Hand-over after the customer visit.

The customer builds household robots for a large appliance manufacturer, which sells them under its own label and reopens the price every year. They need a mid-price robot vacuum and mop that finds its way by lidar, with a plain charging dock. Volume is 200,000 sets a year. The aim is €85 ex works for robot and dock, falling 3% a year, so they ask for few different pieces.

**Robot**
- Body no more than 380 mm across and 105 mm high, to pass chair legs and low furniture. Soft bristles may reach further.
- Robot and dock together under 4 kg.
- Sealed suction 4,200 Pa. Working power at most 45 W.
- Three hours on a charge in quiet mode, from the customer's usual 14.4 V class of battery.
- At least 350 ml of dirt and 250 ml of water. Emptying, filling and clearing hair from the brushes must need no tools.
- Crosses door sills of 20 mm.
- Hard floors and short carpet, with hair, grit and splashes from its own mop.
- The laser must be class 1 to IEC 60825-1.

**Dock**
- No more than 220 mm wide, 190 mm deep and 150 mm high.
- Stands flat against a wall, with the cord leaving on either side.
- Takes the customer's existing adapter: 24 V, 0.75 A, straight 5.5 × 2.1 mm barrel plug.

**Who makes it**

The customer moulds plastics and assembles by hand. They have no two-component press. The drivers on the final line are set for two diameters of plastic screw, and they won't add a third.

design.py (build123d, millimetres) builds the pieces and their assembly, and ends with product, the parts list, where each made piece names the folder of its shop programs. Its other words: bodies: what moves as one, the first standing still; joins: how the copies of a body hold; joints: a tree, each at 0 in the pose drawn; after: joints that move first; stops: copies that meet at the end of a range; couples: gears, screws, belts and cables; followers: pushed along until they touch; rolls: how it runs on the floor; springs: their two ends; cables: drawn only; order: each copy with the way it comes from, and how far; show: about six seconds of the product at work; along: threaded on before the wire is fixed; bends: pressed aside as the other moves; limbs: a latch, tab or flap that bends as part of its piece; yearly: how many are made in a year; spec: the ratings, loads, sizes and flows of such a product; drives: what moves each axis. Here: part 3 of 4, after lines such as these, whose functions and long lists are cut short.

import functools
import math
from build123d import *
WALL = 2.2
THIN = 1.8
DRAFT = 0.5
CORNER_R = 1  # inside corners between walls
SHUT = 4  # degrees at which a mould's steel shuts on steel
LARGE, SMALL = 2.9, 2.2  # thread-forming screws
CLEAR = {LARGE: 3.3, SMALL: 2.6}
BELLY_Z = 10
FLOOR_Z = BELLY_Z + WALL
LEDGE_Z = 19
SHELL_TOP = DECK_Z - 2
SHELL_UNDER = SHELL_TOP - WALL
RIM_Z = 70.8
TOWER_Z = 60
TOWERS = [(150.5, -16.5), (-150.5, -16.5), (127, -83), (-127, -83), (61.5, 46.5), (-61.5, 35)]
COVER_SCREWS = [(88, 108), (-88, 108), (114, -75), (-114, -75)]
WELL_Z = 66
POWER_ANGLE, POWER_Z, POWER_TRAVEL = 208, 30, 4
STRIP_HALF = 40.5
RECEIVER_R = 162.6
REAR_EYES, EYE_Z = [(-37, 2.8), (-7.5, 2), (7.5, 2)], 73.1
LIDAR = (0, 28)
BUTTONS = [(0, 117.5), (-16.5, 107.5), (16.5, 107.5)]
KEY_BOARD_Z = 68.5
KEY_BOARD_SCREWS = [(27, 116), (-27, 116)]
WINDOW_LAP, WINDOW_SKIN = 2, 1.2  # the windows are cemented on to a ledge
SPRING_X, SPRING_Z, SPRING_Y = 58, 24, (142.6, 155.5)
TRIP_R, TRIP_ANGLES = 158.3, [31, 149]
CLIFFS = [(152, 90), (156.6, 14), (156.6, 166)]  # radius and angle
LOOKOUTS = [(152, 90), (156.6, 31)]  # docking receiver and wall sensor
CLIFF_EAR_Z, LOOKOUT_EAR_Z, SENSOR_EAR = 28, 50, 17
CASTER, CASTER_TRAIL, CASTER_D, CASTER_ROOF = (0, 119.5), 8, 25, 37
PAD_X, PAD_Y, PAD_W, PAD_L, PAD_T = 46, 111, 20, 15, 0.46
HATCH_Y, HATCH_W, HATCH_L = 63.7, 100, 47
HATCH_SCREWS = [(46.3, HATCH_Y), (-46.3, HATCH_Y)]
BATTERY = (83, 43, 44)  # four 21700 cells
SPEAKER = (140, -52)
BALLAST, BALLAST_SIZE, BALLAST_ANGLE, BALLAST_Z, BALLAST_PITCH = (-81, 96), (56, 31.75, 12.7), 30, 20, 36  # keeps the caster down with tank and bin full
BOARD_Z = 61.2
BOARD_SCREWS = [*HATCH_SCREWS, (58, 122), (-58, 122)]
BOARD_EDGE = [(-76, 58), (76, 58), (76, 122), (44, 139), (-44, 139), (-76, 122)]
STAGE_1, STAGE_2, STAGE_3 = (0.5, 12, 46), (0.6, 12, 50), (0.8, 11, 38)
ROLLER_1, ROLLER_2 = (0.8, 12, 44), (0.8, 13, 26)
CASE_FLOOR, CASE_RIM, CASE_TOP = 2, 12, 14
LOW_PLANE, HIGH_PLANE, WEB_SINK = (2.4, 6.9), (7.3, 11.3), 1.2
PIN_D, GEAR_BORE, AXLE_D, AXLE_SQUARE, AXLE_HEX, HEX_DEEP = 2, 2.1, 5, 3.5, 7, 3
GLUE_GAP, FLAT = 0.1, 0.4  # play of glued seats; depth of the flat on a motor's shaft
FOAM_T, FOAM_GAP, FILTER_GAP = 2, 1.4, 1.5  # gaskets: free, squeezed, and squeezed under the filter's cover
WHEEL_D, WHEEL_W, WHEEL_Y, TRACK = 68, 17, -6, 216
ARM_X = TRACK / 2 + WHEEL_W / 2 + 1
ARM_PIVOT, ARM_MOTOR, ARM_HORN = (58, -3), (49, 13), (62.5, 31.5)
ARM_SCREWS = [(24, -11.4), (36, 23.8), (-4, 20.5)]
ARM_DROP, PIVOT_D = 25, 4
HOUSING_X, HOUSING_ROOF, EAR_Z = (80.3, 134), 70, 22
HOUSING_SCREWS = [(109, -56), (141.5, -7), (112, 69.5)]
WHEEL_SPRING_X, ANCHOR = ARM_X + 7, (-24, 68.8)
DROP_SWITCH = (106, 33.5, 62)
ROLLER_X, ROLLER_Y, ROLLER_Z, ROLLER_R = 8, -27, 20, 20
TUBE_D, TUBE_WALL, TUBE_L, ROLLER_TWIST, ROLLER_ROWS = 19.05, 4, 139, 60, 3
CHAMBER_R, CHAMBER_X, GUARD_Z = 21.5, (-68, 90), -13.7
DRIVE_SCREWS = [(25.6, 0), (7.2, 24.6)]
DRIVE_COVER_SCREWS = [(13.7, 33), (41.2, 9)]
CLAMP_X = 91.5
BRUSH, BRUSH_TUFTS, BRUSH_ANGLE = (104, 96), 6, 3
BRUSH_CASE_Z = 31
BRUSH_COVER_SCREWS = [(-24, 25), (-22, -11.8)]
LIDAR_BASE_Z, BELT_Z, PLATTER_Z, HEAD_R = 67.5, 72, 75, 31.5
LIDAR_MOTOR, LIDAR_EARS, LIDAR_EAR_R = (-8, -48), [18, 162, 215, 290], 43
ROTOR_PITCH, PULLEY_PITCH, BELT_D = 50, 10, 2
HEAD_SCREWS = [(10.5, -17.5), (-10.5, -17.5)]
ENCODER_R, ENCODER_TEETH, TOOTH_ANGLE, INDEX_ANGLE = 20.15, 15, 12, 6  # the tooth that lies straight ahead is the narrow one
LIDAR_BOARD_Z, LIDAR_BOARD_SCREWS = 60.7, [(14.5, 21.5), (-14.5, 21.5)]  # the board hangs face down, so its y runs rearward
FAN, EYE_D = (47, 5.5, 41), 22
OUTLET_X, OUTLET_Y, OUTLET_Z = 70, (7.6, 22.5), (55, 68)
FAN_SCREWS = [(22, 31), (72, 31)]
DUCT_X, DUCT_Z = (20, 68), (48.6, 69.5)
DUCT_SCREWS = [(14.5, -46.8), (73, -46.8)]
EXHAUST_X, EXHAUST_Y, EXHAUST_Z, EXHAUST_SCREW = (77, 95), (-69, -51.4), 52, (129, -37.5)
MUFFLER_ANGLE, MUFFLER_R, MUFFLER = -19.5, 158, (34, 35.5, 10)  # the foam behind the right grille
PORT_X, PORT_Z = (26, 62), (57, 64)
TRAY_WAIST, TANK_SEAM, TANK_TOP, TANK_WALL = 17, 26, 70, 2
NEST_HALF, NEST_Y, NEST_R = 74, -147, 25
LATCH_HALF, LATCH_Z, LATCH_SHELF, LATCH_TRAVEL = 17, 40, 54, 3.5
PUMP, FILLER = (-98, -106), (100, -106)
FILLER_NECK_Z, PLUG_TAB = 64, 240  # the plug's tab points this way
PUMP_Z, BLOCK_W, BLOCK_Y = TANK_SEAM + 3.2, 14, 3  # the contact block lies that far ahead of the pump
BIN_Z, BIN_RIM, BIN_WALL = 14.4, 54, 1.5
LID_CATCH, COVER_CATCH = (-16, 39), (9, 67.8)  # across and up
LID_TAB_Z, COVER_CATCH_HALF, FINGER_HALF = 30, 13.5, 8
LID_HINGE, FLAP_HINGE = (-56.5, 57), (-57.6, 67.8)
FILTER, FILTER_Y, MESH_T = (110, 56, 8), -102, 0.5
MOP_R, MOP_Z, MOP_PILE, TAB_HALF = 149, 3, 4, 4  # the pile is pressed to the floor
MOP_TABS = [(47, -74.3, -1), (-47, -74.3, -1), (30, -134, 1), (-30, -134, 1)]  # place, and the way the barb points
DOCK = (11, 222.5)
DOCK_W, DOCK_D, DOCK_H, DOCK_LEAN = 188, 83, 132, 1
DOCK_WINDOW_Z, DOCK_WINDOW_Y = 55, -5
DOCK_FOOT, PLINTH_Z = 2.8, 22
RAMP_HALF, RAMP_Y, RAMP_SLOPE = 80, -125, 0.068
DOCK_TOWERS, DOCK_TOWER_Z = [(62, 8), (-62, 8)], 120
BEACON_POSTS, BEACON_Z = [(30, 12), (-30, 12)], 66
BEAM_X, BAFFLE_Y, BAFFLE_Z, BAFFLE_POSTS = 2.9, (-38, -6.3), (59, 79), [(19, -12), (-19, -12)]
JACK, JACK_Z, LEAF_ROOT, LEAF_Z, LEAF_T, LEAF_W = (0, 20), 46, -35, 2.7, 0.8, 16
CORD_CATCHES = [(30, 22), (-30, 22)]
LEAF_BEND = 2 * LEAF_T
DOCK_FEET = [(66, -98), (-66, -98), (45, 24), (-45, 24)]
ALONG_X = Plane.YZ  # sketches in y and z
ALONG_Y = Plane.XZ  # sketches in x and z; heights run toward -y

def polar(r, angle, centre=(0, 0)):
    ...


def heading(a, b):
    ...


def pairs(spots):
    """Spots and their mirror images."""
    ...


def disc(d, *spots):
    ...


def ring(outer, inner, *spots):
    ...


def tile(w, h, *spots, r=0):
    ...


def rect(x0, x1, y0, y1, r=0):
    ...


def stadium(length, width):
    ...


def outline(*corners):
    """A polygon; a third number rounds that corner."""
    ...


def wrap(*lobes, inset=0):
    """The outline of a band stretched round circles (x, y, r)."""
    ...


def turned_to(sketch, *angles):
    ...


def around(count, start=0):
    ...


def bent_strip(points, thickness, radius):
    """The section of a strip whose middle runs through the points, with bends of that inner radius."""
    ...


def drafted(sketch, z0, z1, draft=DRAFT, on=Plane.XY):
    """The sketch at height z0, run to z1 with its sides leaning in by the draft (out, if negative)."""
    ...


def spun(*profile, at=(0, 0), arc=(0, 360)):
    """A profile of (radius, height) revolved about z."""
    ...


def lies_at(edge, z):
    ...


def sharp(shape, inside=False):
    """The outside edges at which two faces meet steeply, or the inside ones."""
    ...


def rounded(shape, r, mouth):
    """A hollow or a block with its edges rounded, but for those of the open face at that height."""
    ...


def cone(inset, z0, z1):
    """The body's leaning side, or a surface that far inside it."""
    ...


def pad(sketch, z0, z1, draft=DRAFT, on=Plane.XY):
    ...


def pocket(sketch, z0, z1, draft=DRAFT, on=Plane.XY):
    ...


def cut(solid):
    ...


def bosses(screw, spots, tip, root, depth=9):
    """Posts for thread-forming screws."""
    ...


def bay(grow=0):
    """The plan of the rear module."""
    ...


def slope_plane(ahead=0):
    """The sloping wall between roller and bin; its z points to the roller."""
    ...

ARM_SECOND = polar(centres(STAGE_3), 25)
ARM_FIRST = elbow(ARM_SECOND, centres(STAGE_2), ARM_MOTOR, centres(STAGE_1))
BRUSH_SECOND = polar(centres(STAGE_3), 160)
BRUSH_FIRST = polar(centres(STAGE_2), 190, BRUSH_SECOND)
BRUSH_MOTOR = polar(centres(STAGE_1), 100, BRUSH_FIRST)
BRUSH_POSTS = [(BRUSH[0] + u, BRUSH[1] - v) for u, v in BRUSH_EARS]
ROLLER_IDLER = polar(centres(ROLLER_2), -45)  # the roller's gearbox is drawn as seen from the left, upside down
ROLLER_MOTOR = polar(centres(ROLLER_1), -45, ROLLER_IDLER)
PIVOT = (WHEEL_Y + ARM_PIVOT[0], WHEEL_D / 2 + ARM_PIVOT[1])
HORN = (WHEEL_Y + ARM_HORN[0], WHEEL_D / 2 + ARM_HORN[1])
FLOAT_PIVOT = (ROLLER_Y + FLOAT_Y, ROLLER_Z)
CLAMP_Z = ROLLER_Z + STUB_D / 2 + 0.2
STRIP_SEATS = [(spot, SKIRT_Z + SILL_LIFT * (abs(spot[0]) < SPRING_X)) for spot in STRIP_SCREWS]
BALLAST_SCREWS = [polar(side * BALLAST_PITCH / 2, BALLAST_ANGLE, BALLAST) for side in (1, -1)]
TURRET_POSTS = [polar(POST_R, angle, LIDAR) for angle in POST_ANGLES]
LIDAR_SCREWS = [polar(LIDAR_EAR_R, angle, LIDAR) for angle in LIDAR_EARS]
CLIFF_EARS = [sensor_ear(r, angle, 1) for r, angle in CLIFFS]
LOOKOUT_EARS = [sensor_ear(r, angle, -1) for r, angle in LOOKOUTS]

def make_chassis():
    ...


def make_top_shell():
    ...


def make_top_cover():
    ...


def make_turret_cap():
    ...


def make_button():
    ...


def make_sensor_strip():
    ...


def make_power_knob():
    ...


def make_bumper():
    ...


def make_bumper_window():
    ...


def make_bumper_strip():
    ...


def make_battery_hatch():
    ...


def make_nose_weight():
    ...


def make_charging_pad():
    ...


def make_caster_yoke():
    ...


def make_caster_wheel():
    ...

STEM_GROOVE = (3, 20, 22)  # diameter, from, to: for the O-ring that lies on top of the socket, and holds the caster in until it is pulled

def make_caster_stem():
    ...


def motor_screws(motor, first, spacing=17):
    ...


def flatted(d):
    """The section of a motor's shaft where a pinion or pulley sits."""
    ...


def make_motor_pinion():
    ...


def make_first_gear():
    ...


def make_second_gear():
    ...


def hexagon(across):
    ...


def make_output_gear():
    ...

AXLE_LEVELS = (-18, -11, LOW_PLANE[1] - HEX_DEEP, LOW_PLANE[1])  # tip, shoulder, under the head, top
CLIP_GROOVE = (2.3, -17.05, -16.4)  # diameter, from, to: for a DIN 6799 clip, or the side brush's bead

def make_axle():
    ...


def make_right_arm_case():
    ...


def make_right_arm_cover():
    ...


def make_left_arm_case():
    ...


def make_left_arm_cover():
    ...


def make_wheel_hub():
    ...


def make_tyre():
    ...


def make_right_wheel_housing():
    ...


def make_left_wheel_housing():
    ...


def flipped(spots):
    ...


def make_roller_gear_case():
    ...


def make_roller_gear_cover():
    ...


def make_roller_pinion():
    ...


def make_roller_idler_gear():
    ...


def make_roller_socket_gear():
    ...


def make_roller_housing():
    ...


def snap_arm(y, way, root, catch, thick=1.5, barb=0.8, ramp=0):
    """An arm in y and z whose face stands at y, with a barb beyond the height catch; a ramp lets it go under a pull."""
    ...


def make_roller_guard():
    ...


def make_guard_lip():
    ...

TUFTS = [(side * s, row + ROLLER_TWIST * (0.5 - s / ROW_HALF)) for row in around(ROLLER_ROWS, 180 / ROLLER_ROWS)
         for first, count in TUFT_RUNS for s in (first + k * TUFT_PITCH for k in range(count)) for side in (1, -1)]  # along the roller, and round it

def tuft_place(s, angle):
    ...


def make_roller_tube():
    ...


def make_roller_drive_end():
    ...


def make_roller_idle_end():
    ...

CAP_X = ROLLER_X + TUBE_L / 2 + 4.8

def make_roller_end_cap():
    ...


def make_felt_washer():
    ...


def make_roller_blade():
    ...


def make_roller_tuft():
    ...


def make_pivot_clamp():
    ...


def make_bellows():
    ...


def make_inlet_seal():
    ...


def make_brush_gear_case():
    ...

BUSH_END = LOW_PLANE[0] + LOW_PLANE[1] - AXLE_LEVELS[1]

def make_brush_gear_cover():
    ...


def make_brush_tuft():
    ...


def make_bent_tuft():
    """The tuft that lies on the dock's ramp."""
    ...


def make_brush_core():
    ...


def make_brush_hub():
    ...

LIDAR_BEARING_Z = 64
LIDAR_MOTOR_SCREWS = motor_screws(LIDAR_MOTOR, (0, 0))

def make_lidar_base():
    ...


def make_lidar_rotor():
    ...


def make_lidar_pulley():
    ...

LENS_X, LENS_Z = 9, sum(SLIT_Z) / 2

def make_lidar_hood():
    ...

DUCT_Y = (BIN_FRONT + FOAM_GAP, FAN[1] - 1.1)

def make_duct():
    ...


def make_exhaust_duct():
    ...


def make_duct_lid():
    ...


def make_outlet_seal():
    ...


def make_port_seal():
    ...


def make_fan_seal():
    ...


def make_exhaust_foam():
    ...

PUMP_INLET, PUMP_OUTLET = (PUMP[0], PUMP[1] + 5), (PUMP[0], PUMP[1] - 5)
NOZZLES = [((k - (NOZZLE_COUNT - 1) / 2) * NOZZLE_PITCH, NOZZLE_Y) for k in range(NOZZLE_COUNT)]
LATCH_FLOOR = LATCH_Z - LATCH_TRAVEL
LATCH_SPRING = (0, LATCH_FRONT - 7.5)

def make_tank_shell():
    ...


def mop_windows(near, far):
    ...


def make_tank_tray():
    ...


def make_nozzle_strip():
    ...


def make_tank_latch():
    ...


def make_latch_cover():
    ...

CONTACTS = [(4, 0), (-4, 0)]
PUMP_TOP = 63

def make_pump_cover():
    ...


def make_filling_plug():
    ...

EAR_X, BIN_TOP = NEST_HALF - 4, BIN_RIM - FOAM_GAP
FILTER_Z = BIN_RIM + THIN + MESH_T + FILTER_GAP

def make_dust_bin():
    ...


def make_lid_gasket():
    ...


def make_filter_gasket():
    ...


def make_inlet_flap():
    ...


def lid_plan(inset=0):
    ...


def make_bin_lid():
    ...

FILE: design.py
def make_filter_cover():
    under, half = TANK_TOP - THIN, EAR_X - 4.7
    w, length, high = FILTER
    with BuildPart() as cover:
        pad(lid_plan(THIN + 0.3) & rect(-80, 80, -160, FLAP_HINGE[0]), under, TANK_TOP, 0)
        pad(disc(4.2, FLAP_HINGE) - rect(-62, -50, 60, under), -half, half, 0, ALONG_X)
        for side in (1, -1):
            pad(disc(4.2, FLAP_HINGE), side * (half - 4.5), side * half, 0, ALONG_X)
            pocket(disc(PIN_D + 0.15, FLAP_HINGE), side * (half - 5), side * (half + 1), 0, ALONG_X)
        pad(tile(1.4, length - 4, *pairs([(w / 2 - 2, FILTER_Y)])), under, FILTER_Z + high)  # bear on the filter's frame
        x, catch = COVER_CATCH
        pad(tile(2 * COVER_CATCH_HALF + 4, 4.5, (x, NEST_Y + THIN + 2.55)), under, catch - 1.4, 0)
        pocket(tile(2 * COVER_CATCH_HALF + 0.8, 10, (x, NEST_Y)), TANK_TOP, catch - 0.1, 0)  # ledges for the catch
        pocket(tile(2 * FINGER_HALF, 19.4, (x, NEST_Y), r=3), TANK_TOP, catch - 1.4, 1)  # notch for a finger
    return cover.part


def make_prefilter():
    with BuildPart() as gauze:
        pad(tile(FILTER[0] - 1.2, FILTER[1] - 1.2, r=1), 0, MESH_T, 0)
    return gauze.part


def mop_plan(inset=0):
    plan = disc(2 * (MOP_R - inset)) & bay(-inset)
    tips = [v for v in plan.vertices() if abs(v.X) > 100]
    return Sketch([plan.face().fillet_2d(7 - inset, tips)])


def make_mop_mount():
    top = MOP_Z + 2
    with BuildPart() as mount:
        pad(mop_plan(), MOP_Z, top, 0)
        pad((mop_plan(0.3) - mop_plan(1.7)) - rect(-60, 60, -80, -60), top, BELLY_Z - 0.2, 1)
        pad(tile(204, 1.4, (0, -101)) + disc(9, *NOZZLES), top, BELLY_Z - 0.2, 1)  # a rib, and a well under each nozzle
        pad(tile(1.4, 16, *pairs([(62, -85), (52, -122)])), top, BELLY_Z, 1)
        pocket(disc(6, *NOZZLES), MOP_Z, BELLY_Z, -1)
        pocket(mop_windows(0, 1.6), MOP_Z, top, 0)
        for x, tab_y, way in MOP_TABS:
            arm = drafted(snap_arm(tab_y, way, top, BELLY_Z + TANK_WALL, 1, 0.6, 0.5), x - 2 * TAB_HALF, x + 2 * TAB_HALF, 0, ALONG_X)
            add(arm & drafted(tile(2 * TAB_HALF + 0.6, 8, (x, tab_y)), top, BELLY_Z + TANK_WALL + 3, SHUT))  # as wide as its window at the root
    return mount.part


def make_mop_cloth():
    with BuildPart() as cloth:
        pad(mop_plan(), 0, MOP_PILE, 0)
    return cloth.part


# ---------------------------------------------------------------- charging dock

DOCK_RIM = DOCK_H - 2


def tower(inset, z0, z1):
    """The dock's leaning side, or a surface that far inside it."""
    grow = (DOCK_RIM - z0) * math.tan(math.radians(DOCK_LEAN)) - inset
    return drafted(stadium(DOCK_W + 2 * grow, DOCK_D + 2 * grow), z0, z1, DOCK_LEAN)


def ramp_z(y):
    return DOCK_FOOT + (y - RAMP_Y) * RAMP_SLOPE


def under_ramp(depth=0):
    return drafted(outline((-140, -5), (0, -5), (0, ramp_z(0) - depth), (-140, ramp_z(-140) - depth)), -100, 100, 0, ALONG_X)


def cord_notches():
    return drafted(wrap((0, 11, 5.5), (0, -3, 6.1)), -110, 110, 0, ALONG_X)


def dock_window_cut(inset=0):
    y, z = DOCK_WINDOW_Y - inset, DOCK_WINDOW_Z + inset
    return drafted(outline((-60, z), (y - 0.7, z, 4), (y, DOCK_RIM + 1), (-60, DOCK_RIM + 1)), -110, 110, 0, ALONG_X)


def window_ledge():
    """The room inside the shell, as far in as the ledge that the window is cemented on."""
    return dock_window_cut(-WINDOW_LAP - 1) - tower(WALL + WINDOW_SKIN, DOCK_FOOT, DOCK_RIM + 2)


def ramp_gap():
    return drafted(rect(-RAMP_HALF - 0.7, RAMP_HALF + 0.7, -60, 0), 0, 12, SHUT) & under_ramp()


def make_dock_shell():
    with BuildPart() as shell:
        add(tower(0, DOCK_FOOT, DOCK_RIM) - tower(WALL, DOCK_FOOT, DOCK_RIM))
        cut(dock_window_cut())
        add((window_ledge() & tower(WALL, DOCK_FOOT, DOCK_RIM)) - dock_window_cut(WINDOW_LAP + 1))
        cut(cord_notches())
        cut(ramp_gap())
    return shell.part


def dock_pane():
    """The window as seen from the side, with round upper corners."""
    edge = DOCK_WINDOW_Y - GLUE_GAP
    return dock_window_cut(GLUE_GAP) - drafted(rect(edge - 3, edge + 1, DOCK_RIM - 3, DOCK_RIM + 1) - disc(6, (edge - 3, DOCK_RIM - 3)), -110, 110, 0, ALONG_X)


def make_dock_window():
    with BuildPart() as window:
        add(tower(0, DOCK_FOOT, DOCK_RIM) - tower(WALL, DOCK_FOOT, DOCK_RIM))
        add(dock_pane(), mode=Mode.INTERSECT)
    return window.part


def make_dock_top():
    with BuildPart() as top:
        pad(stadium(DOCK_W, DOCK_D), DOCK_RIM, DOCK_H, 0)
        fillet(top.edges().group_by(Axis.Z)[-1], 0.8)
        pad(stadium(DOCK_W - 4.7, DOCK_D - 4.7) - stadium(DOCK_W - 7.3, DOCK_D - 7.3) - tile(DOCK_W, 2 * WINDOW_LAP + 3, (0, DOCK_WINDOW_Y)), DOCK_RIM, DOCK_RIM - 3, 0)
        bosses(LARGE, DOCK_TOWERS, DOCK_TOWER_Z, DOCK_RIM)
        pad(disc(6), DOCK_RIM, DOCK_RIM - 3, 0)
        pocket(disc(3 + GLUE_GAP), DOCK_RIM - 3, DOCK_RIM + 1, 0)
        pocket(stadium(2.9, 1.2), DOCK_RIM, DOCK_H, 0)  # status lamp
    return top.part


def ramp_plan(inset=0):
    x, y = RAMP_HALF - inset, RAMP_Y + inset
    bight = wrap((0, -108, 29 + inset), (0, -170, 33 + inset))  # the caster stands in here
    return outline((x, -10), (-x, -10), (-x, y, 20 - inset), (x, y, 20 - inset)) - bight


LEAF_SCREWS = pairs([(PAD_X, LEAF_ROOT)])


@functools.cache
def dock_room():
    """The hollow under ramp and plinth."""
    ramp = (drafted(ramp_plan(2), -2, 12, 1) & under_ramp(2)) - drafted(stadium(DOCK_W, DOCK_D), -2, 15, -DRAFT)
    return rounded(tower(WALL + 2.2, -2, PLINTH_Z - 2) + ramp, CORNER_R, -2)


def cord_windows(near, far):
    return Sketch() + [rect(x - TAB_HALF - 0.3, x + TAB_HALF + 0.3, y + near, y + far) for x, y in CORD_CATCHES]


def leaf_slots():
    return drafted(tile(LEAF_W + 0.6, 11, *pairs([(PAD_X, -43.5)])), 0, LEAF_Z + LEAF_T + 0.3, 1)


def make_dock_base():
    foot = DOCK_FOOT - 2
    with BuildPart() as base:
        add(drafted(ramp_plan(), foot, 12, 1) & under_ramp())
        add(tower(0, foot, DOCK_FOOT) + rounded(tower(WALL + 0.2, foot, PLINTH_Z), CORNER_R + 2, foot))
        cut(dock_room())
        cut(cord_notches())
        pad(disc(14.2, *DOCK_TOWERS), PLINTH_Z, DOCK_TOWER_Z)
        pocket(disc(10.2, *DOCK_TOWERS), PLINTH_Z - 2, DOCK_TOWER_Z - 2)
        pocket(disc(CLEAR[LARGE], *DOCK_TOWERS), DOCK_TOWER_Z - 2, DOCK_TOWER_Z, 0)
        bosses(SMALL, BEACON_POSTS, BEACON_Z, PLINTH_Z, 7)
        bosses(SMALL, BAFFLE_POSTS, BAFFLE_Z[1], PLINTH_Z, 7)
        pad(tile(1.3, 13, *[(x, y + 1.5) for x, y in LEAF_SCREWS]) + tile(12, 1.3, *LEAF_SCREWS), LEAF_Z + LEAF_T, PLINTH_Z - 2, -DRAFT)
        bosses(SMALL, LEAF_SCREWS, LEAF_Z + LEAF_T, PLINTH_Z - 2, 8)
        pad(disc(24, JACK), JACK_Z + 2, PLINTH_Z, -1)  # a well that takes a straight plug
        fillet([edge for edge in sharp(base.part, inside=True) if lies_at(edge, PLINTH_Z)], CORNER_R)
        cut(rounded(drafted(disc(20, JACK), JACK_Z, PLINTH_Z - 2, -1), CORNER_R, PLINTH_Z - 2))
        pocket(disc(8.2, JACK), JACK_Z, JACK_Z + 2, 0)
        pocket(disc(7, *pairs([(PAD_X, -14)])) + cord_windows(0.2, -2.6), PLINTH_Z - 2, PLINTH_Z, 0)
        cut(leaf_slots())
        pocket(tile(LEAF_W + 1, 38, *pairs([(PAD_X, -102.5)]), r=1), 0, 8, 0)
        pocket(disc(10.6, *DOCK_FEET[:2]), 0, 3, 0)
    return base.part


def make_beam_baffle():
    (front, rear), (foot, roof) = BAFFLE_Y, BAFFLE_Z
    horn = lambda grow: outline(*pairs([(2 * BEAM_X + 1 + grow, rear)]), *pairs([(25 + grow, front)])[::-1])
    with BuildPart() as baffle:  # its middle wall keeps each beam to its own side, so that both are seen only on the dock's axis
        pad(horn(1.7) + wrap(*[(x, y, 3.5) for x, y in BAFFLE_POSTS]), roof, roof + 1.6, 0)
        pad((horn(1.4) - horn(0)) + rect(-0.55, 0.55, front, rear), foot, roof, -DRAFT)
        pocket(disc(CLEAR[SMALL], *BAFFLE_POSTS), roof, roof + 1.6, 0)
    return baffle.part


def make_cord_cover():
    with BuildPart() as cover:
        pad(stadium(DOCK_W - 6, DOCK_D - 6) & rect(-100, 100, -18, 50) - cord_windows(0, 1.6), 3, 5, 0)
        pad(disc(9.9, *DOCK_TOWERS), PLINTH_Z - 2, PLINTH_Z + 2)
        chamfer(cover.edges().group_by(Axis.Z)[-1], 0.4)
        pad(disc(13, *DOCK_TOWERS), PLINTH_Z - 2, 5, -DRAFT)
        pocket(disc(9.4, *DOCK_TOWERS), 3, PLINTH_Z - 4, 1)
        pocket(disc(6.6, *DOCK_TOWERS), PLINTH_Z - 4, PLINTH_Z + 2, 1)
        for x, y in CORD_CATCHES:
            add(drafted(snap_arm(y, 1, 5, PLINTH_Z, 1.6, 0.8, 0.6), x - TAB_HALF, x + TAB_HALF, 0, ALONG_X) & drafted(tile(2 * TAB_HALF, 8, (x, y)), 5, PLINTH_Z + 3))
    return cover.part


LEAF_CREST = BELLY_Z - PAD_T - LEAF_T / 2 - LEAF_Z
LEAF_PATH = [(6, LEAF_T / 2), (-66, LEAF_T / 2), (-73, LEAF_CREST), (-79.5, LEAF_CREST), (-85, LEAF_CREST - 5.5)]


def make_dock_contact():
    with BuildPart() as leaf:
        pad(bent_strip(LEAF_PATH, LEAF_T, LEAF_BEND), -LEAF_W / 2, LEAF_W / 2, 0, ALONG_X)
        pocket(disc(CLEAR[SMALL]), -1, 2, 0)
    return leaf.part


# ---------------------------------------------------------------- circuit boards

KEY_BOARD_EDGE = [(-32, 94), (32, 94), (32, 124), (-32, 124)]
LIDAR_BOARD_EDGE = [(-19, -9), (19, -9), (19, 25), (-19, 25)]
BEACON_EDGE = [(-40, -6), (40, -6), (40, 30), (-40, 30)]


def bare_board(edge, screws, hole, thickness):
    with BuildPart() as board:
        pad(outline(*edge), 0, thickness, 0)
        pocket(disc(hole, *screws), 0, thickness, 0)
    return board.part


def make_main_board():
    return bare_board(BOARD_EDGE, BOARD_SCREWS, 3.2, 1.6)


def make_button_board():
    return bare_board(KEY_BOARD_EDGE, KEY_BOARD_SCREWS, 2.7, 1.2)


def make_lidar_board():
    return bare_board(LIDAR_BOARD_EDGE, LIDAR_BOARD_SCREWS, 2.7, 1.2)


def make_beacon_board():
    return bare_board(BEACON_EDGE, BEACON_POSTS, 2.7, 1.6)


# ---------------------------------------------------------------- springs

WHEEL_SPRING_ENDS = (ANCHOR, (HORN[0] - 1.8, HORN[1]))
WHEEL_SPRING = dict(wire=0.8, outer=6, fitted_length=round(math.dist(*WHEEL_SPRING_ENDS) - 0.2, 1))
BUMPER_SPRING = dict(wire=0.4, outer=6.6, fitted_length=round(SPRING_Y[1] - SPRING_Y[0] - 0.1, 1))
LATCH_COIL = dict(wire=0.5, outer=7, fitted_length=round(LATCH_SHELF - 2.3 - LATCH_FLOOR, 1))


def coil(wire, outer, fitted_length):
    with BuildPart() as spring:
        pad(ring(outer, outer - 2 * wire), 0, fitted_length, 0)
    return spring.part


def make_wheel_spring():
    return coil(**WHEEL_SPRING)


def make_bumper_spring():
    return coil(**BUMPER_SPRING)


def make_latch_spring():
    return coil(**LATCH_COIL)


# ---------------------------------------------------------------- bought parts: fasteners and bearings

def turned(*profile):
    with BuildPart() as part:
        add(spun(*profile))
    return part.part


def pan_screw(d, length, point, tip, head, high):
    with BuildPart() as screw:
        add(spun((0, -length), (tip / 2, -length), (d / 2, point - length), (d / 2, 0), (head / 2, 0), (head / 2, 0.55 * high), (0.32 * head, high), (0, high)))
        pocket(turned_to(tile(0.55 * head, 0.12 * head), 0, 90), high, 0.4 * high, 0)
    return screw.part


def make_large_screw():
    return pan_screw(LARGE, 9.5, 2.3, 0.6, 5.5, 2.4)


def make_long_screw():
    return pan_screw(LARGE, 19, 2.3, 0.6, 5.5, 2.4)

def make_small_screw():
    return pan_screw(SMALL, 6.5, 1.8, 0.4, 4.2, 1.8)


def make_motor_screw():
    return pan_screw(2.5, 5, 0.3, 1.9, 5, 2.1)


def make_lidar_motor_screw():
    return pan_screw(2, 4, 0.25, 1.5, 4, 1.6)


def dowel(d, length):
    return turned((0, 0), (0.4 * d, 0), (d / 2, d / 10), (d / 2, length - d / 10), (0.4 * d, length), (0, length))


def make_gear_pin():
    return dowel(PIN_D, CASE_TOP)


def make_hinge_pin():
    return dowel(PIN_D, 8)


def make_pivot_shaft():
    return dowel(PIVOT_D, 60)


def make_caster_axle():
    return dowel(3, 30)


def make_roller_stub():
    return dowel(3, 14)


def make_wheel_clip():
    with BuildPart() as clip:
        pad(ring(6, CLIP_GROOVE[0]) - outline((0, 0.97), (0, -0.97), (1, -0.97), (3.2, -2), (3.2, 2), (1, 0.97)), 0, 0.6, 0)
    return clip.part


def o_ring(bore, cord):
    with BuildPart() as rubber:
        Torus((bore + cord) / 2, cord / 2)
    return rubber.part


def make_pump_ring():
    return o_ring(4, 1.5)


def make_caster_ring():
    return o_ring(STEM_GROOVE[0], 1.5)


def sleeve(bore, outside, width):
    return turned((bore / 2, 0), (outside / 2, 0), (outside / 2, width), (bore / 2, width))


def make_wheel_bearing_inner():
    return sleeve(5, 6.9, 5)


def make_wheel_bearing_outer():
    return sleeve(7, 11, 5)


def make_roller_bearing_inner():
    return sleeve(10, 12.9, 5)


def make_roller_bearing_outer():
    return sleeve(13, 19, 5)


def make_lidar_bearing_inner():
    return sleeve(20, 23.8, 7)


def make_lidar_bearing_outer():
    return sleeve(23.9, 32, 7)


def make_brush_bush():
    return sleeve(AXLE_D + 0.03, 9, 5)


def make_lidar_belt():
    path = wrap((0, 0, ROTOR_PITCH / 2), (*LIDAR_MOTOR, PULLEY_PITCH / 2)).face().outer_wire()
    with BuildPart() as belt:
        with BuildSketch(Plane(path @ 0, z_dir=path % 0)):
            Circle(BELT_D / 2)
        sweep(path=path)
    return belt.part


def make_foot():
    return turned((0, 0), (5, 0), (4.2, -3), (0, -3))


# ---------------------------------------------------------------- bought parts: motors, fan, pump and battery

def motor_can(d, length, boss, boss_high, shaft, screw, spacing):
    pad(disc(d), 0, -length, 0)
    pad(disc(boss), 0, boss_high, 0)
    pocket(disc(shaft + 0.04), boss_high, -length, 0)
    pocket(disc(screw, (0, spacing / 2), (0, -spacing / 2)), 0, -4, 0)


def motor_tabs(d, length):
    pad(tile(0.5, 2.4, *pairs([(d / 2 - 3.5, 0)])), -length, -length - 2.5, 0)


def motor_shaft(d, flat, tip, *tail):
    with BuildPart() as shaft:
        add(spun((0, flat), (d / 2, flat), *tail))
        pad(flatted(d), flat, tip, 0)
    return shaft.part


def make_wheel_motor():
    with BuildPart() as motor:
        motor_can(24.4, 30.8, 6.2, 1.6, 2, 2.5, 17)
        pad(ring(24, 5), -30.8, -32.4, 0)  # encoder board with two Hall sensors
        pad(turned_to(rect(8, 9.6, -2, 2), 0, 90), -32.4, -35.5, 0)
    return motor.part


def make_wheel_motor_shaft():
    return motor_shaft(2, LOW_PLANE[0], 7, (1, -33), (7, -33), (7, -35.5), (0, -35.5))  # with the encoder's magnet


def make_roller_motor():
    with BuildPart() as motor:
        motor_can(27.7, 37.8, 10, 2, 2.3, 2.5, 16)
        motor_tabs(27.7, 37.8)
    return motor.part


def make_roller_motor_shaft():
    return motor_shaft(2.3, HIGH_PLANE[0], 11.5, (1.15, -37.8), (0, -37.8))


def make_brush_motor():
    with BuildPart() as motor:
        motor_can(32, 19.5, 6.2, 1.6, 2, 2.5, 17)
        motor_tabs(32, 19.5)
    return motor.part


def make_brush_motor_shaft():
    return motor_shaft(2, LOW_PLANE[0], 7, (1, -19.5), (0, -19.5))


def make_lidar_motor():
    with BuildPart() as motor:
        motor_can(24.4, 12.3, 6, 1.2, 2, 2, 17)
        motor_tabs(24.4, 12.3)
    return motor.part


def make_lidar_motor_shaft():
    return motor_shaft(2, 2.5, 6.5, (1, -12.3), (0, -12.3))


VOLUTE_DEEP = 18.5


def make_blower():
    end, (near, far), (floor, roof) = OUTLET_X - FAN[0], [y - FAN[1] for y in OUTLET_Y], [z - FAN[2] for z in OUTLET_Z]
    scroll = lambda inset: wrap((0, 0, 24.5), (-2, 2, 26.5), inset=inset) + rect(-2, end - inset, floor - 1.5 + inset, roof + 1.5 - inset)
    with BuildPart() as blower:
        pad(scroll(0), 0, -VOLUTE_DEEP, 0, ALONG_Y)
        pad(rect(near - 2.9, far + 3, floor - 3, roof + 3), end - 1.5, end, 0, ALONG_X)
        pad(disc(32), -VOLUTE_DEEP, -VOLUTE_DEEP - 13, 0, ALONG_Y)
        spots = [(x - FAN[0], y - FAN[1]) for x, y in FAN_SCREWS]
        pad(Sketch() + [wrap((x, y, 3.5), (0.8 * x, VOLUTE_DEEP - 1, 5)) for x, y in spots] - disc(CLEAR[LARGE], *spots), -1, 1, 0)
        pocket(scroll(1.5), -1.5, 1.5 - VOLUTE_DEEP, 0, ALONG_Y)
        pocket(rect(near, far, floor, roof), end - 3, end, 0, ALONG_X)
        pocket(disc(EYE_D), 0, -2, 0, ALONG_Y)
        pocket(disc(3.04), -2, -VOLUTE_DEEP - 12, 0, ALONG_Y)
    return blower.part


def make_impeller():
    with BuildPart() as impeller:
        add(spun((0, 8), (3, 8), (9, 14.5), (21.5, 14.5), (21.5, 16), (1.5, 16), (1.5, VOLUTE_DEEP + 12), (0, VOLUTE_DEEP + 12)))
        pad(turned_to(outline((11, -0.5), (20, 6.5), (19.6, 7.4), (10.8, 0.5)), *around(9)), 14.5, 3, 0)
    return impeller.part


def make_pump():
    inlet, outlet = [(0, y - PUMP[1]) for _, y in (PUMP_INLET, PUMP_OUTLET)]
    with BuildPart() as pump:
        pad(tile(19, 22, r=5), 0, 14, 0)
        pad(disc(18) & tile(15, 20), 14, PUMP_TOP - PUMP_Z, 0)
        pad(disc(4, inlet), 0, BELLY_Z + TANK_WALL + 1.5 - PUMP_Z, 0)
        pad(disc(4, outlet), 0, -8, 0)
        pocket(disc(2.4, inlet, outlet), -20, 5, 0)
        pocket(tile(2.4, 10), 2.6, 5, 0)
    return pump.part


def make_battery():
    with BuildPart() as pack:
        pad(tile(*BATTERY[1:], (0, BATTERY[2] / 2), r=10), -BATTERY[0] / 2, BATTERY[0] / 2, 0, ALONG_X)
    return pack.part


def make_filter():
    w, length, high = FILTER
    with BuildPart() as element:
        pad(tile(w, length) - tile(w - 6, length - 6), 0, high, 0)
        crests = [(3 - w / 2 + k * (w - 6) / 26, 0.5 + (k % 2) * (high - 2)) for k in range(27)]
        pad(outline(*crests, *[(x, z + 1) for x, z in crests[::-1]]), 3 - length / 2, length / 2 - 3, 0, ALONG_Y)
    return element.part


# ---------------------------------------------------------------- bought parts: sensors, switches and contacts

def sensor_block(low, high, ear):
    pad(tile(8.5, 24, r=2), low, high, 0)
    pad(wrap((0, ear, 3), (0, ear / 2, 3.2)) - disc(CLEAR[SMALL], (0, ear)), 0, 1.6, 0)


CLIFF_Z = (14.2, 32)


def make_cliff_sensor():
    low, high = [z - CLIFF_EAR_Z for z in CLIFF_Z]
    with BuildPart() as sensor:
        sensor_block(low, high, SENSOR_EAR)
        pocket(tile(6, 9.5, (0, 5.3), (0, -5.3), r=1), low, low + 0.6, 0)  # lamp and receiver
    return sensor.part


def make_lookout():
    with BuildPart() as sensor:
        sensor_block(-7, 4, -SENSOR_EAR)
        pad(disc(5, (6, -1.5), (-6, -1.5)), 4, 5.5, 10, ALONG_X)
    return sensor.part


def make_rear_receiver():
    with BuildPart() as receiver:
        add((cone(2.7, RIM_Z + 0.2, SHELL_TOP - 0.2) - drafted(disc(2 * RECEIVER_R), RIM_Z, SHELL_TOP, 0)) & drafted(rect(-STRIP_HALF + 0.5, 12, -175, -150), RIM_Z, SHELL_TOP, 0))
        for x, d in REAR_EYES:
            add(drafted(disc(d - 0.1, (x, EYE_Z)), math.sqrt((RECEIVER_R + 2) ** 2 - x ** 2), 175, 0, ALONG_Y) & cone(0.3, RIM_Z, SHELL_TOP))
    return receiver.part


def make_ranging_head():
    with BuildPart() as head:
        pad(rect(-17, 17, -21, 6, 3) - disc(CLEAR[SMALL], *HEAD_SCREWS), 2, 4, 0)
        pad(rect(-17, 17, -12, 19, 2), 0, 11.5, 0)
        pad(disc(7.6, *pairs([(LENS_X, LENS_Z - PLATTER_Z - 2)])), -19, -26, 0, ALONG_Y)  # laser and lens
        pad(disc(3), 0, -2.5, 0)  # infrared lamp of the data link
    return head.part


def make_power_coil():
    return sleeve(8, 19, 1.2)


def make_angle_sensor():
    with BuildPart() as sensor:
        pad(tile(3.4, 4), 0, -1.7, 0)
    return sensor.part


LEVER_HINGE, SWITCH_T = (-5.4, 5.3), 5.8


def make_microswitch():
    with BuildPart() as case:
        pad(rect(-6.4, 6.4, -1.5, 5) - disc(2, (3.25, 0), (-3.25, 0)), 0, SWITCH_T, 0)
        pad(tile(0.5, 3.5, (-5.08, -3.25), (0, -3.25), (5.08, -3.25)), 2.3, 3.5, 0)
        pocket(disc(1.3, LEVER_HINGE), 1.2, 4.6, 0)
    return case.part


def make_microswitch_lever():
    with BuildPart() as lever:
        pad(Pos(LEVER_HINGE) * Rot(0, 0, 12.5) * (disc(1.2) + rect(0, 10.8, -0.15, 0.15)), 1.3, 4.5, 0)
    return lever.part


def make_power_switch():
    with BuildPart() as body:
        pad(tile(12.7, 6.9), 0, 8, 0)
        pad(tile(1.2, 0.4, (-4.7, 0), (0, 0), (4.7, 0)), 0, -3.2, 0)
        pocket(tile(4.2 + POWER_TRAVEL, 3.2), 8, 7, 0)
    return body.part


def make_power_switch_lever():
    with BuildPart() as lever:
        pad(tile(4, 3), 7.05, 12, 0)
    return lever.part


def make_key_switch():
    with BuildPart() as body:
        pad(tile(6, 6, r=0.5), 0, 1.8, 0)
        pocket(disc(3.1), 1.8, 0.8, 0)
    return body.part


def make_key_switch_plunger():
    return turned((0, 1.05), (1.5, 1.05), (1.5, 2.5), (0, 2.5))


def make_speaker():
    return turned((0, -5), (6.75, -5), (6.75, -3.1), (11, -3.1), (11.7, -1.1), (14, -1.1), (14, 0), (12, 0), (11.2, -0.4), (4.9, -1.8), (2.5, -0.9), (0, -0.6))


RIVET_HEAD = 0.6


def make_contact_rivet():
    return turned((0, -2.5), (1, -2.5), (1, 0), (2, 0), (2, 0.3), (1.2, RIVET_HEAD), (0, RIVET_HEAD))


FINGER_W, FINGER_T, FINGER_ROOT, FINGER_PRESS = 2.5, 0.2, 8.5, 0.5


def make_contact_block():
    with BuildPart() as block:
        pad(tile(BLOCK_W + 0.04, BLOCK_W + 0.04, (0, BLOCK_Y)), 0, -3.7, 0)
        pocket(tile(FINGER_W, FINGER_T, *[(x, FINGER_ROOT) for x, _ in CONTACTS]), -3.7, -1, 0)
    return block.part


def make_contact_finger():
    crest = TANK_TOP + RIVET_HEAD - SHELL_TOP - FINGER_PRESS + FINGER_T / 2
    with BuildPart() as finger:
        pad(bent_strip([(FINGER_ROOT, -1), (FINGER_ROOT, -4.2), (0, crest), (-2.6, -4.6)], FINGER_T, 0.4), -FINGER_W / 2, FINGER_W / 2, 0, ALONG_X)
    return finger.part


def make_dock_socket():
    return turned((2.8, 2), (5, 2), (5, 0), (4, 0), (4, -8), (3.25, -8), (3.25, -13), (0, -13), (0, 0.5), (1, 0.5), (1, -7), (2.8, -7))


def make_socket_nut():
    with BuildPart() as nut:
        pad(hexagon(13) - disc(8), 0, 4, 0)
    return nut.part


def make_dock_lamp():
    with BuildPart() as lamp:
        add(spun((0, 0), (1.9, 0), (1.9, 1), (1.5, 1), (1.5, 5.15, 1.45), (0, 5.15)))
        pad(tile(0.5, 0.5, (1.27, 0), (-1.27, 0)), 0, -4, 0)
    return lamp.part


# ---------------------------------------------------------------- placing

SIDES = (1, -1)
POWER_R = 155.3  # foot of the power switch
BRUSH_FRAME = Plane((*BRUSH, BRUSH_CASE_Z), x_dir=(1, 0, 0), z_dir=(0, 0, -1)).location
DRIVE_FRAME = Plane((CHAMBER_X[0], ROLLER_Y, ROLLER_Z), x_dir=(0, 1, 0), z_dir=(-1, 0, 0)).location
POWER_FRAME = Plane((*polar(POWER_R, POWER_ANGLE), POWER_Z), x_dir=(*polar(1, POWER_ANGLE + 90), 0), z_dir=(*polar(1, POWER_ANGLE), 0)).location
LIDAR_BOARD = Location((*LIDAR, LIDAR_BOARD_Z), (180, 0, 0))
IN_DOCK = Location((*DOCK, 0))


def at(spot=(0, 0), z=0, turn=0):
    return Location((*spot, z), (0, 0, turn))


def under(spot, z, turn=0):
    """Upside down, as a screw that is driven from below."""
    return at(spot, z, turn) * Rot(180, 0, 0)


def crosswise(x, spot, side=1):
    """On an axis across the robot through the spot (y, z), with z pointing to that side."""
    return Plane((x, *spot), x_dir=(0, 1, 0), z_dir=(side, 0, 0)).location


def lengthwise(x, y, z):
    """On an axis along the robot, with z pointing forward."""
    return Location((x, y, z), (-90, 0, 0))


def in_arm(side, spot=(0, 0), w=0, turn=0):
    return crosswise(side * ARM_X, (WHEEL_Y, WHEEL_D / 2), side) * at((spot[0], side * spot[1]), w, side * turn)


def on_roller(x, turn=0, side=1):
    return crosswise(x, (ROLLER_Y, ROLLER_Z), side) * Rot(0, 0, turn)


def meshed(turn, *stages):
    """How far each gear of a train is turned, from the output back to the motor; a stage is (wheel's place, pinion's place, teeth)."""
    turns = [turn]
    for wheel, pinion_at, (_, small, large) in stages:
        line = heading(wheel, pinion_at)
        turns.append(line + 180 + 180 / small - (turns[-1] - line) * large / small)
    return turns


ARM_TURNS = meshed(0, ((0, 0), ARM_SECOND, STAGE_3), (ARM_SECOND, ARM_FIRST, STAGE_2), (ARM_FIRST, ARM_MOTOR, STAGE_1))
BRUSH_TURNS = meshed(-BRUSH_ANGLE, ((0, 0), BRUSH_SECOND, STAGE_3), (BRUSH_SECOND, BRUSH_FIRST, STAGE_2), (BRUSH_FIRST, BRUSH_MOTOR, STAGE_1))
DRIVE_TURNS = meshed(0, ((0, 0), ROLLER_IDLER, ROLLER_2), (ROLLER_IDLER, ROLLER_MOTOR, ROLLER_1))


def in_gearboxes(arm_spot, brush_spot, k):
    """The places of a gear in the right arm, the left arm and the side brush's gearbox."""
    return [*[in_arm(side, arm_spot, 0, ARM_TURNS[k]) for side in SIDES], BRUSH_FRAME * at(brush_spot, 0, BRUSH_TURNS[k])]


OUTPUTS = [*[in_arm(side) for side in SIDES], at(BRUSH, BRUSH_CASE_Z - sum(LOW_PLANE), BRUSH_ANGLE)]
SECOND_GEARS, FIRST_GEARS, PINIONS = in_gearboxes(ARM_SECOND, BRUSH_SECOND, 1), in_gearboxes(ARM_FIRST, BRUSH_FIRST, 2), in_gearboxes(ARM_MOTOR, BRUSH_MOTOR, 3)
IDLER, ROLLER_PINION = DRIVE_FRAME * at(ROLLER_IDLER, 0, DRIVE_TURNS[1]), DRIVE_FRAME * at(ROLLER_MOTOR, 0, DRIVE_TURNS[2])
PULLEY = at(LIDAR) * at(LIDAR_MOTOR, LIDAR_BASE_Z, heading((0, 0), LIDAR_MOTOR))
WHEEL_BEARINGS = [in_arm(side, w=w) for side in SIDES for w in (CASE_FLOOR - 5, AXLE_LEVELS[1])]
MOTOR_SCREWS = [*[in_arm(side, spot, CASE_FLOOR) for side in SIDES for spot in motor_screws(ARM_MOTOR, ARM_FIRST)],
                *[BRUSH_FRAME * at(spot, CASE_FLOOR) for spot in motor_screws(BRUSH_MOTOR, BRUSH_FIRST)],
                *[DRIVE_FRAME * at(spot, CASE_FLOOR) for spot in motor_screws(ROLLER_MOTOR, ROLLER_IDLER, 16)]]
GEARBOX_SCREWS = [*[in_arm(side, spot, CASE_TOP) for side in SIDES for spot in ARM_SCREWS], *[BRUSH_FRAME * at(spot, CASE_TOP) for spot in BRUSH_COVER_SCREWS],
                  *[DRIVE_FRAME * at(spot, CASE_TOP) for spot in flipped(DRIVE_COVER_SCREWS)]]
SWITCHES = [at(DROP_SWITCH[:2], DROP_SWITCH[2]), under((-DROP_SWITCH[0], DROP_SWITCH[1]), DROP_SWITCH[2] + SWITCH_T, 180),
            at(polar(TRIP_R, TRIP_ANGLES[0]), LEDGE_Z, TRIP_ANGLES[0] - 90), under(polar(TRIP_R, TRIP_ANGLES[1]), LEDGE_Z + SWITCH_T, TRIP_ANGLES[1] + 90)]
WHEEL_SPRINGS = [Plane((side * WHEEL_SPRING_X, *ANCHOR), z_dir=(0, *polar(1, heading(*WHEEL_SPRING_ENDS)))).offset(0.1).location for side in SIDES]
TUFT_ANGLES = around(BRUSH_TUFTS, BRUSH_ANGLE + 120)  # the first two lie on the dock's ramp
CASTER_AXLE = (CASTER[1] - CASTER_TRAIL, CASTER_D / 2)

if __name__ == "__main__":
    large_screw, small_screw, motor_screw, lidar_motor_screw = make_large_screw(), make_small_screw(), make_motor_screw(), make_lidar_motor_screw()
    button, key_switch, key_switch_plunger = make_button(), make_key_switch(), make_key_switch_plunger()
    contact_pad, cliff_sensor, lookout, microswitch, microswitch_lever = make_charging_pad(), make_cliff_sensor(), make_lookout(), make_microswitch(), make_microswitch_lever()
    motor_pinion, first_gear, second_gear, output_gear, axle, gear_pin = make_motor_pinion(), make_first_gear(), make_second_gear(), make_output_gear(), make_axle(), make_gear_pin()
    wheel_motor, wheel_motor_shaft, wheel_hub, tyre = make_wheel_motor(), make_wheel_motor_shaft(), make_wheel_hub(), make_tyre()
    wheel_bearing_inner, wheel_bearing_outer, pivot_shaft = make_wheel_bearing_inner(), make_wheel_bearing_outer(), make_pivot_shaft()
    wheel_spring, bumper_spring, pivot_clamp, hinge_pin = make_wheel_spring(), make_bumper_spring(), make_pivot_clamp(), make_hinge_pin()
    roller_tuft, brush_tuft, bent_tuft, power_coil = make_roller_tuft(), make_brush_tuft(), make_bent_tuft(), make_power_coil()
    contact_rivet, contact_finger, dock_contact, foot = make_contact_rivet(), make_contact_finger(), make_dock_contact(), make_foot()
    wheel_clip, pump_ring, long_screw = make_wheel_clip(), make_pump_ring(), make_long_screw()
    assembly = Compound(children=[
        Location() * make_chassis(),  # Chassis-1
        Location() * make_top_shell(),  # Top shell-1
        Location() * make_top_cover(),  # Top cover-1
        at(LIDAR) * make_turret_cap(),  # Turret cap-1
        Location() * make_sensor_strip(),  # Sensor strip-1
        Location() * make_rear_receiver(),  # Rear receiver-1
        *[under(spot, TOWER_Z - WALL) * large_screw for spot in TOWERS],  # Shell screw
        *[under(spot, WELL_Z) * small_screw for spot in COVER_SCREWS],  # Cover screw
        *[under(spot, SHELL_UNDER) * small_screw for spot in TURRET_POSTS],  # Turret screw
        *[at(spot, SHELL_TOP) * button for spot in BUTTONS],  # Button
        at(z=KEY_BOARD_Z) * make_button_board(),  # Button board-1
        *[at(spot, KEY_BOARD_Z + 1.2) * key_switch for spot in BUTTONS],  # Key switch
        *[at(spot, KEY_BOARD_Z + 1.2) * key_switch_plunger for spot in BUTTONS],  # Key switch plunger
        *[under(spot, KEY_BOARD_Z) * small_screw for spot in KEY_BOARD_SCREWS],  # Button board screw
        at(z=BOARD_Z) * make_main_board(),  # Main board-1
        *[at(spot, BOARD_Z + 1.6) * large_screw for spot in BOARD_SCREWS],  # Main board screw
        at((0, HATCH_Y), BELLY_Z + 2) * make_battery(),  # Battery-1
        at((0, HATCH_Y), BELLY_Z) * make_battery_hatch(),  # Battery hatch-1
        *[under(spot, BELLY_Z + 0.8) * small_screw for spot in HATCH_SCREWS],  # Hatch screw
        *[at(spot, BELLY_Z) * contact_pad for spot in pairs([(PAD_X, PAD_Y)])],  # Charging pad
        at(SPEAKER, FLOOR_Z + 5.5) * make_speaker(),  # Speaker-1
        at(BALLAST, BALLAST_Z, BALLAST_ANGLE) * make_nose_weight(),  # Nose weight-1
        *[at(spot, BALLAST_Z + BALLAST_SIZE[2]) * long_screw for spot in BALLAST_SCREWS],  # Weight screw
        POWER_FRAME * make_power_switch(),  # Power switch-1
        POWER_FRAME * Pos(POWER_TRAVEL / 2, 0, 0) * make_power_switch_lever(),  # Power switch lever-1
        POWER_FRAME * Pos(POWER_TRAVEL / 2, 0, 9) * make_power_knob(),  # Power knob-1
        *[at(polar(r, angle), CLIFF_EAR_Z, angle) * cliff_sensor for r, angle in CLIFFS],  # Cliff sensor
        at(polar(*LOOKOUTS[0]), LOOKOUT_EAR_Z, LOOKOUTS[0][1]) * lookout,  # Docking receiver-1
        at(polar(*LOOKOUTS[1]), LOOKOUT_EAR_Z, LOOKOUTS[1][1]) * lookout,  # Wall sensor-1
        *[at(spot, z + 1.6) * small_screw for spots, z in ((CLIFF_EARS, CLIFF_EAR_Z), (LOOKOUT_EARS, LOOKOUT_EAR_Z)) for spot in spots],  # Sensor screw
        *[place * microswitch for place in SWITCHES],  # Microswitch
        *[place * microswitch_lever for place in SWITCHES],  # Microswitch lever
        Location() * make_bumper(),  # Bumper-1
        Location() * make_bumper_window(),  # Bumper window-1
        Location() * make_bumper_strip(),  # Bumper strip-1
        *[under(spot, z - 1.5) * small_screw for spot, z in STRIP_SEATS],  # Strip screw
        *[lengthwise(side * SPRING_X, SPRING_Y[0] + 0.05, SPRING_Z) * bumper_spring for side in SIDES],  # Bumper spring
        at(CASTER) * make_caster_yoke(),  # Caster yoke-1
        at(CASTER, 28) * make_caster_stem(),  # Caster stem-1
        at(CASTER, 28 + STEM_GROOVE[1] + 0.75) * make_caster_ring(),  # Caster ring-1
        crosswise(0, CASTER_AXLE) * make_caster_wheel(),  # Caster wheel-1
        crosswise(-15, CASTER_AXLE) * make_caster_axle(),  # Caster axle-1
        Location() * make_right_wheel_housing(),  # Right wheel housing-1
        Location() * make_left_wheel_housing(),  # Left wheel housing-1
        *[at(spot, EAR_Z + WALL) * large_screw for spot in pairs(HOUSING_SCREWS)],  # Housing screw
        *[crosswise(side * (sum(HOUSING_X) / 2 - 30), PIVOT, side) * pivot_shaft for side in SIDES],  # Pivot shaft
        *[place * wheel_spring for place in WHEEL_SPRINGS],  # Wheel spring
        in_arm(1) * make_right_arm_case(),  # Right arm case-1
        in_arm(1) * make_right_arm_cover(),  # Right arm cover-1
        crosswise(-ARM_X, (WHEEL_Y, WHEEL_D / 2)) * make_left_arm_case(),  # Left arm case-1
        crosswise(-ARM_X, (WHEEL_Y, WHEEL_D / 2)) * make_left_arm_cover(),  # Left arm cover-1
        *[in_arm(side, ARM_MOTOR, 0, heading(ARM_FIRST, ARM_MOTOR)) * wheel_motor for side in SIDES],  # Wheel motor
        *[place * wheel_motor_shaft for place in PINIONS[:2]],  # Wheel motor shaft
        *[place * wheel_bearing_outer for place in WHEEL_BEARINGS],  # Wheel bearing outer ring
        *[place * wheel_bearing_inner for place in WHEEL_BEARINGS],  # Wheel bearing inner ring
        *[in_arm(side) * wheel_hub for side in SIDES],  # Wheel hub
        *[in_arm(side) * tyre for side in SIDES],  # Tyre
        *[in_arm(side, w=CLIP_GROOVE[1] + 0.025) * wheel_clip for side in SIDES],  # Wheel clip
        *[place * motor_pinion for place in PINIONS],  # Motor pinion
        *[place * first_gear for place in FIRST_GEARS],  # First gear
        *[place * second_gear for place in SECOND_GEARS],  # Second gear
        *[place * output_gear for place in OUTPUTS],  # Output gear
        *[place * axle for place in OUTPUTS],  # Axle
        *[place * gear_pin for place in [*FIRST_GEARS, *SECOND_GEARS, IDLER]],  # Gear pin
        *[place * motor_screw for place in MOTOR_SCREWS],  # Motor screw
        *[place * small_screw for place in GEARBOX_SCREWS],  # Gearbox screw
        BRUSH_FRAME * make_brush_gear_case(),  # Brush gear case-1
        BRUSH_FRAME * make_brush_gear_cover(),  # Brush gear cover-1
        BRUSH_FRAME * at(z=BUSH_END - 5) * make_brush_bush(),  # Brush bush-1
        BRUSH_FRAME * at(BRUSH_MOTOR, 0, heading(BRUSH_FIRST, BRUSH_MOTOR)) * make_brush_motor(),  # Brush motor-1
        PINIONS[2] * make_brush_motor_shaft(),  # Brush motor shaft-1
        *[at(spot, BRUSH_CASE_Z) * large_screw for spot in BRUSH_POSTS],  # Brush gearbox screw
        at(BRUSH, 0, BRUSH_ANGLE) * make_brush_hub(),  # Side brush hub-1
        at(BRUSH, 0, BRUSH_ANGLE) * make_brush_core(),  # Side brush core-1
        *[at(BRUSH, 0, angle) * bent_tuft for angle in TUFT_ANGLES[:2]],  # Bent bristle tuft
        *[at(BRUSH, 0, angle) * brush_tuft for angle in TUFT_ANGLES[2:]],  # Bristle tuft
        at((0, ROLLER_Y), ROLLER_Z) * make_roller_housing(),  # Roller housing-1
        at((0, ROLLER_Y), ROLLER_Z) * make_roller_guard(),  # Roller guard-1
        at((ROLLER_X, ROLLER_Y), ROLLER_Z + GUARD_Z - 2) * make_guard_lip(),  # Guard lip-1
        Location() * make_bellows(),  # Bellows-1
        slope_plane(-FOAM_T).location * at((-ROLLER_X, 13.1)) * make_inlet_seal(),  # Inlet seal-1
        *[at((side * CLAMP_X, FLOAT_PIVOT[0]), CLAMP_Z, 90 - side * 90) * pivot_clamp for side in SIDES],  # Pivot clamp
        *[at((side * CLAMP_X, FLOAT_PIVOT[0]), CLAMP_Z + 2) * large_screw for side in SIDES],  # Clamp screw
        DRIVE_FRAME * make_roller_gear_case(),  # Roller gear case-1
        DRIVE_FRAME * make_roller_gear_cover(),  # Roller gear cover-1
        *[DRIVE_FRAME * at(spot, CASE_FLOOR) * small_screw for spot in flipped(DRIVE_SCREWS)],  # Roller gearbox screw
        DRIVE_FRAME * at(ROLLER_MOTOR, 0, heading(ROLLER_IDLER, ROLLER_MOTOR)) * make_roller_motor(),  # Roller motor-1
        ROLLER_PINION * make_roller_motor_shaft(),  # Roller motor shaft-1
        ROLLER_PINION * make_roller_pinion(),  # Roller pinion-1
        IDLER * make_roller_idler_gear(),  # Roller idler gear-1
        DRIVE_FRAME * make_roller_socket_gear(),  # Roller socket gear-1
        DRIVE_FRAME * at(z=-4) * make_roller_bearing_outer(),  # Roller bearing outer ring-1
        DRIVE_FRAME * at(z=-4) * make_roller_bearing_inner(),  # Roller bearing inner ring-1
        on_roller(ROLLER_X) * make_roller_tube(),  # Roller tube-1
        on_roller(ROLLER_X - TUBE_L / 2, side=-1) * make_roller_drive_end(),  # Roller drive end-1
        on_roller(ROLLER_X + TUBE_L / 2) * make_roller_idle_end(),  # Roller idle end-1
        on_roller(ROLLER_X + TUBE_L / 2 - 3) * make_roller_stub(),  # Roller stub-1
        on_roller(CAP_X - 2.8) * make_felt_washer(),  # Felt washer-1
        on_roller(CAP_X) * make_roller_end_cap(),  # Roller end cap-1
        on_roller(ROLLER_X) * make_roller_blade(),  # Roller blade-1
        *[on_roller(ROLLER_X) * tuft_place(*spot) * roller_tuft for spot in TUFTS],  # Roller tuft
        at(LIDAR) * make_lidar_base(),  # Lidar base-1
        *[under(spot, LIDAR_BASE_Z) * small_screw for spot in LIDAR_SCREWS],  # Lidar screw
        LIDAR_BOARD * make_lidar_board(),  # Lidar board-1
        *[LIDAR_BOARD * at(spot, 1.2) * small_screw for spot in LIDAR_BOARD_SCREWS],  # Lidar board screw
        PULLEY * make_lidar_motor(),  # Lidar motor-1
        PULLEY * make_lidar_motor_shaft(),  # Lidar motor shaft-1
        *[at(LIDAR) * at(spot, LIDAR_BASE_Z + THIN) * lidar_motor_screw for spot in LIDAR_MOTOR_SCREWS],  # Lidar motor screw
        PULLEY * at(z=-LIDAR_BASE_Z) * make_lidar_pulley(),  # Lidar pulley-1
        at(LIDAR, BELT_Z) * make_lidar_belt(),  # Lidar belt-1
        at(LIDAR, LIDAR_BEARING_Z) * make_lidar_bearing_inner(),  # Lidar bearing inner ring-1
        at(LIDAR, LIDAR_BEARING_Z) * make_lidar_bearing_outer(),  # Lidar bearing outer ring-1
        at(LIDAR) * make_lidar_rotor(),  # Lidar rotor-1
        *[at(LIDAR, z) * power_coil for z in (LIDAR_BEARING_Z + 7, PLATTER_Z - 1.7)],  # Power coil
        at(polar(ENCODER_R, 0, LIDAR), PLATTER_Z - 0.5) * make_angle_sensor(),  # Lidar encoder-1
        at(LIDAR, PLATTER_Z + 2) * make_ranging_head(),  # Lidar ranging head-1
        *[at(LIDAR) * at(spot, PLATTER_Z + 6) * small_screw for spot in HEAD_SCREWS],  # Head screw
        at(LIDAR) * make_lidar_hood(),  # Lidar hood-1
        Location() * make_duct(),  # Duct-1
        Location() * make_exhaust_duct(),  # Exhaust duct-1
        Location() * make_duct_lid(),  # Duct lid-1
        *[at(spot, DUCT_Z[1] + 1.9) * small_screw for spot in [*DUCT_SCREWS, EXHAUST_SCREW]],  # Duct screw
        lengthwise(sum(PORT_X) / 2, DUCT_Y[0] + 0.06 - FOAM_T, sum(PORT_Z) / 2) * make_port_seal(),  # Port seal-1
        Location(FAN) * make_blower(),  # Blower-1
        lengthwise(*FAN) * make_impeller(),  # Impeller-1
        lengthwise(*FAN) * at(z=-2) * make_fan_seal(),  # Fan seal-1
        *[at(spot, FAN[2] + 1) * large_screw for spot in FAN_SCREWS],  # Blower screw
        crosswise(OUTLET_X, (sum(OUTLET_Y) / 2, sum(OUTLET_Z) / 2)) * make_outlet_seal(),  # Outlet seal-1
        at(turn=MUFFLER_ANGLE) * crosswise(MUFFLER_R, (0, DUCT_Z[1] - MUFFLER[1] / 2)) * make_exhaust_foam(),  # Exhaust foam-1
        Location() * make_tank_shell(),  # Tank shell-1
        Location() * make_tank_tray(),  # Tank tray-1
        at(z=BELLY_Z) * make_nozzle_strip(),  # Nozzle strip-1
        Location() * make_tank_latch(),  # Tank latch-1
        at(LATCH_SPRING, LATCH_FLOOR) * make_latch_spring(),  # Latch spring-1
        Location() * make_latch_cover(),  # Latch cover-1
        at(PUMP, PUMP_Z) * make_pump(),  # Pump-1
        *[at(spot, PUMP_Z - 0.95) * pump_ring for spot in (PUMP_INLET, PUMP_OUTLET)],  # Pump ring
        at(PUMP, TANK_TOP) * make_pump_cover(),  # Pump cover-1
        *[at(PUMP) * at(spot, TANK_TOP) * contact_rivet for spot in CONTACTS],  # Contact rivet
        at(PUMP, SHELL_TOP) * make_contact_block(),  # Contact block-1
        *[at(PUMP) * at(spot, SHELL_TOP) * contact_finger for spot in CONTACTS],  # Contact finger
        at(FILLER, TANK_TOP - 2.2, PLUG_TAB) * make_filling_plug(),  # Filling plug-1
        Location() * make_dust_bin(),  # Dust bin-1
        slope_plane(-FOAM_GAP - BIN_WALL - 0.5).location * at((-ROLLER_X, 11)) * make_inlet_flap(),  # Inlet flap-1
        Location() * make_bin_lid(),  # Bin lid-1
        at(z=BIN_RIM - FOAM_T) * make_lid_gasket(),  # Lid gasket-1
        at((0, FILTER_Y), BIN_RIM + THIN) * make_prefilter(),  # Prefilter-1
        at((0, FILTER_Y), FILTER_Z - FILTER_GAP) * make_filter_gasket(),  # Filter gasket-1
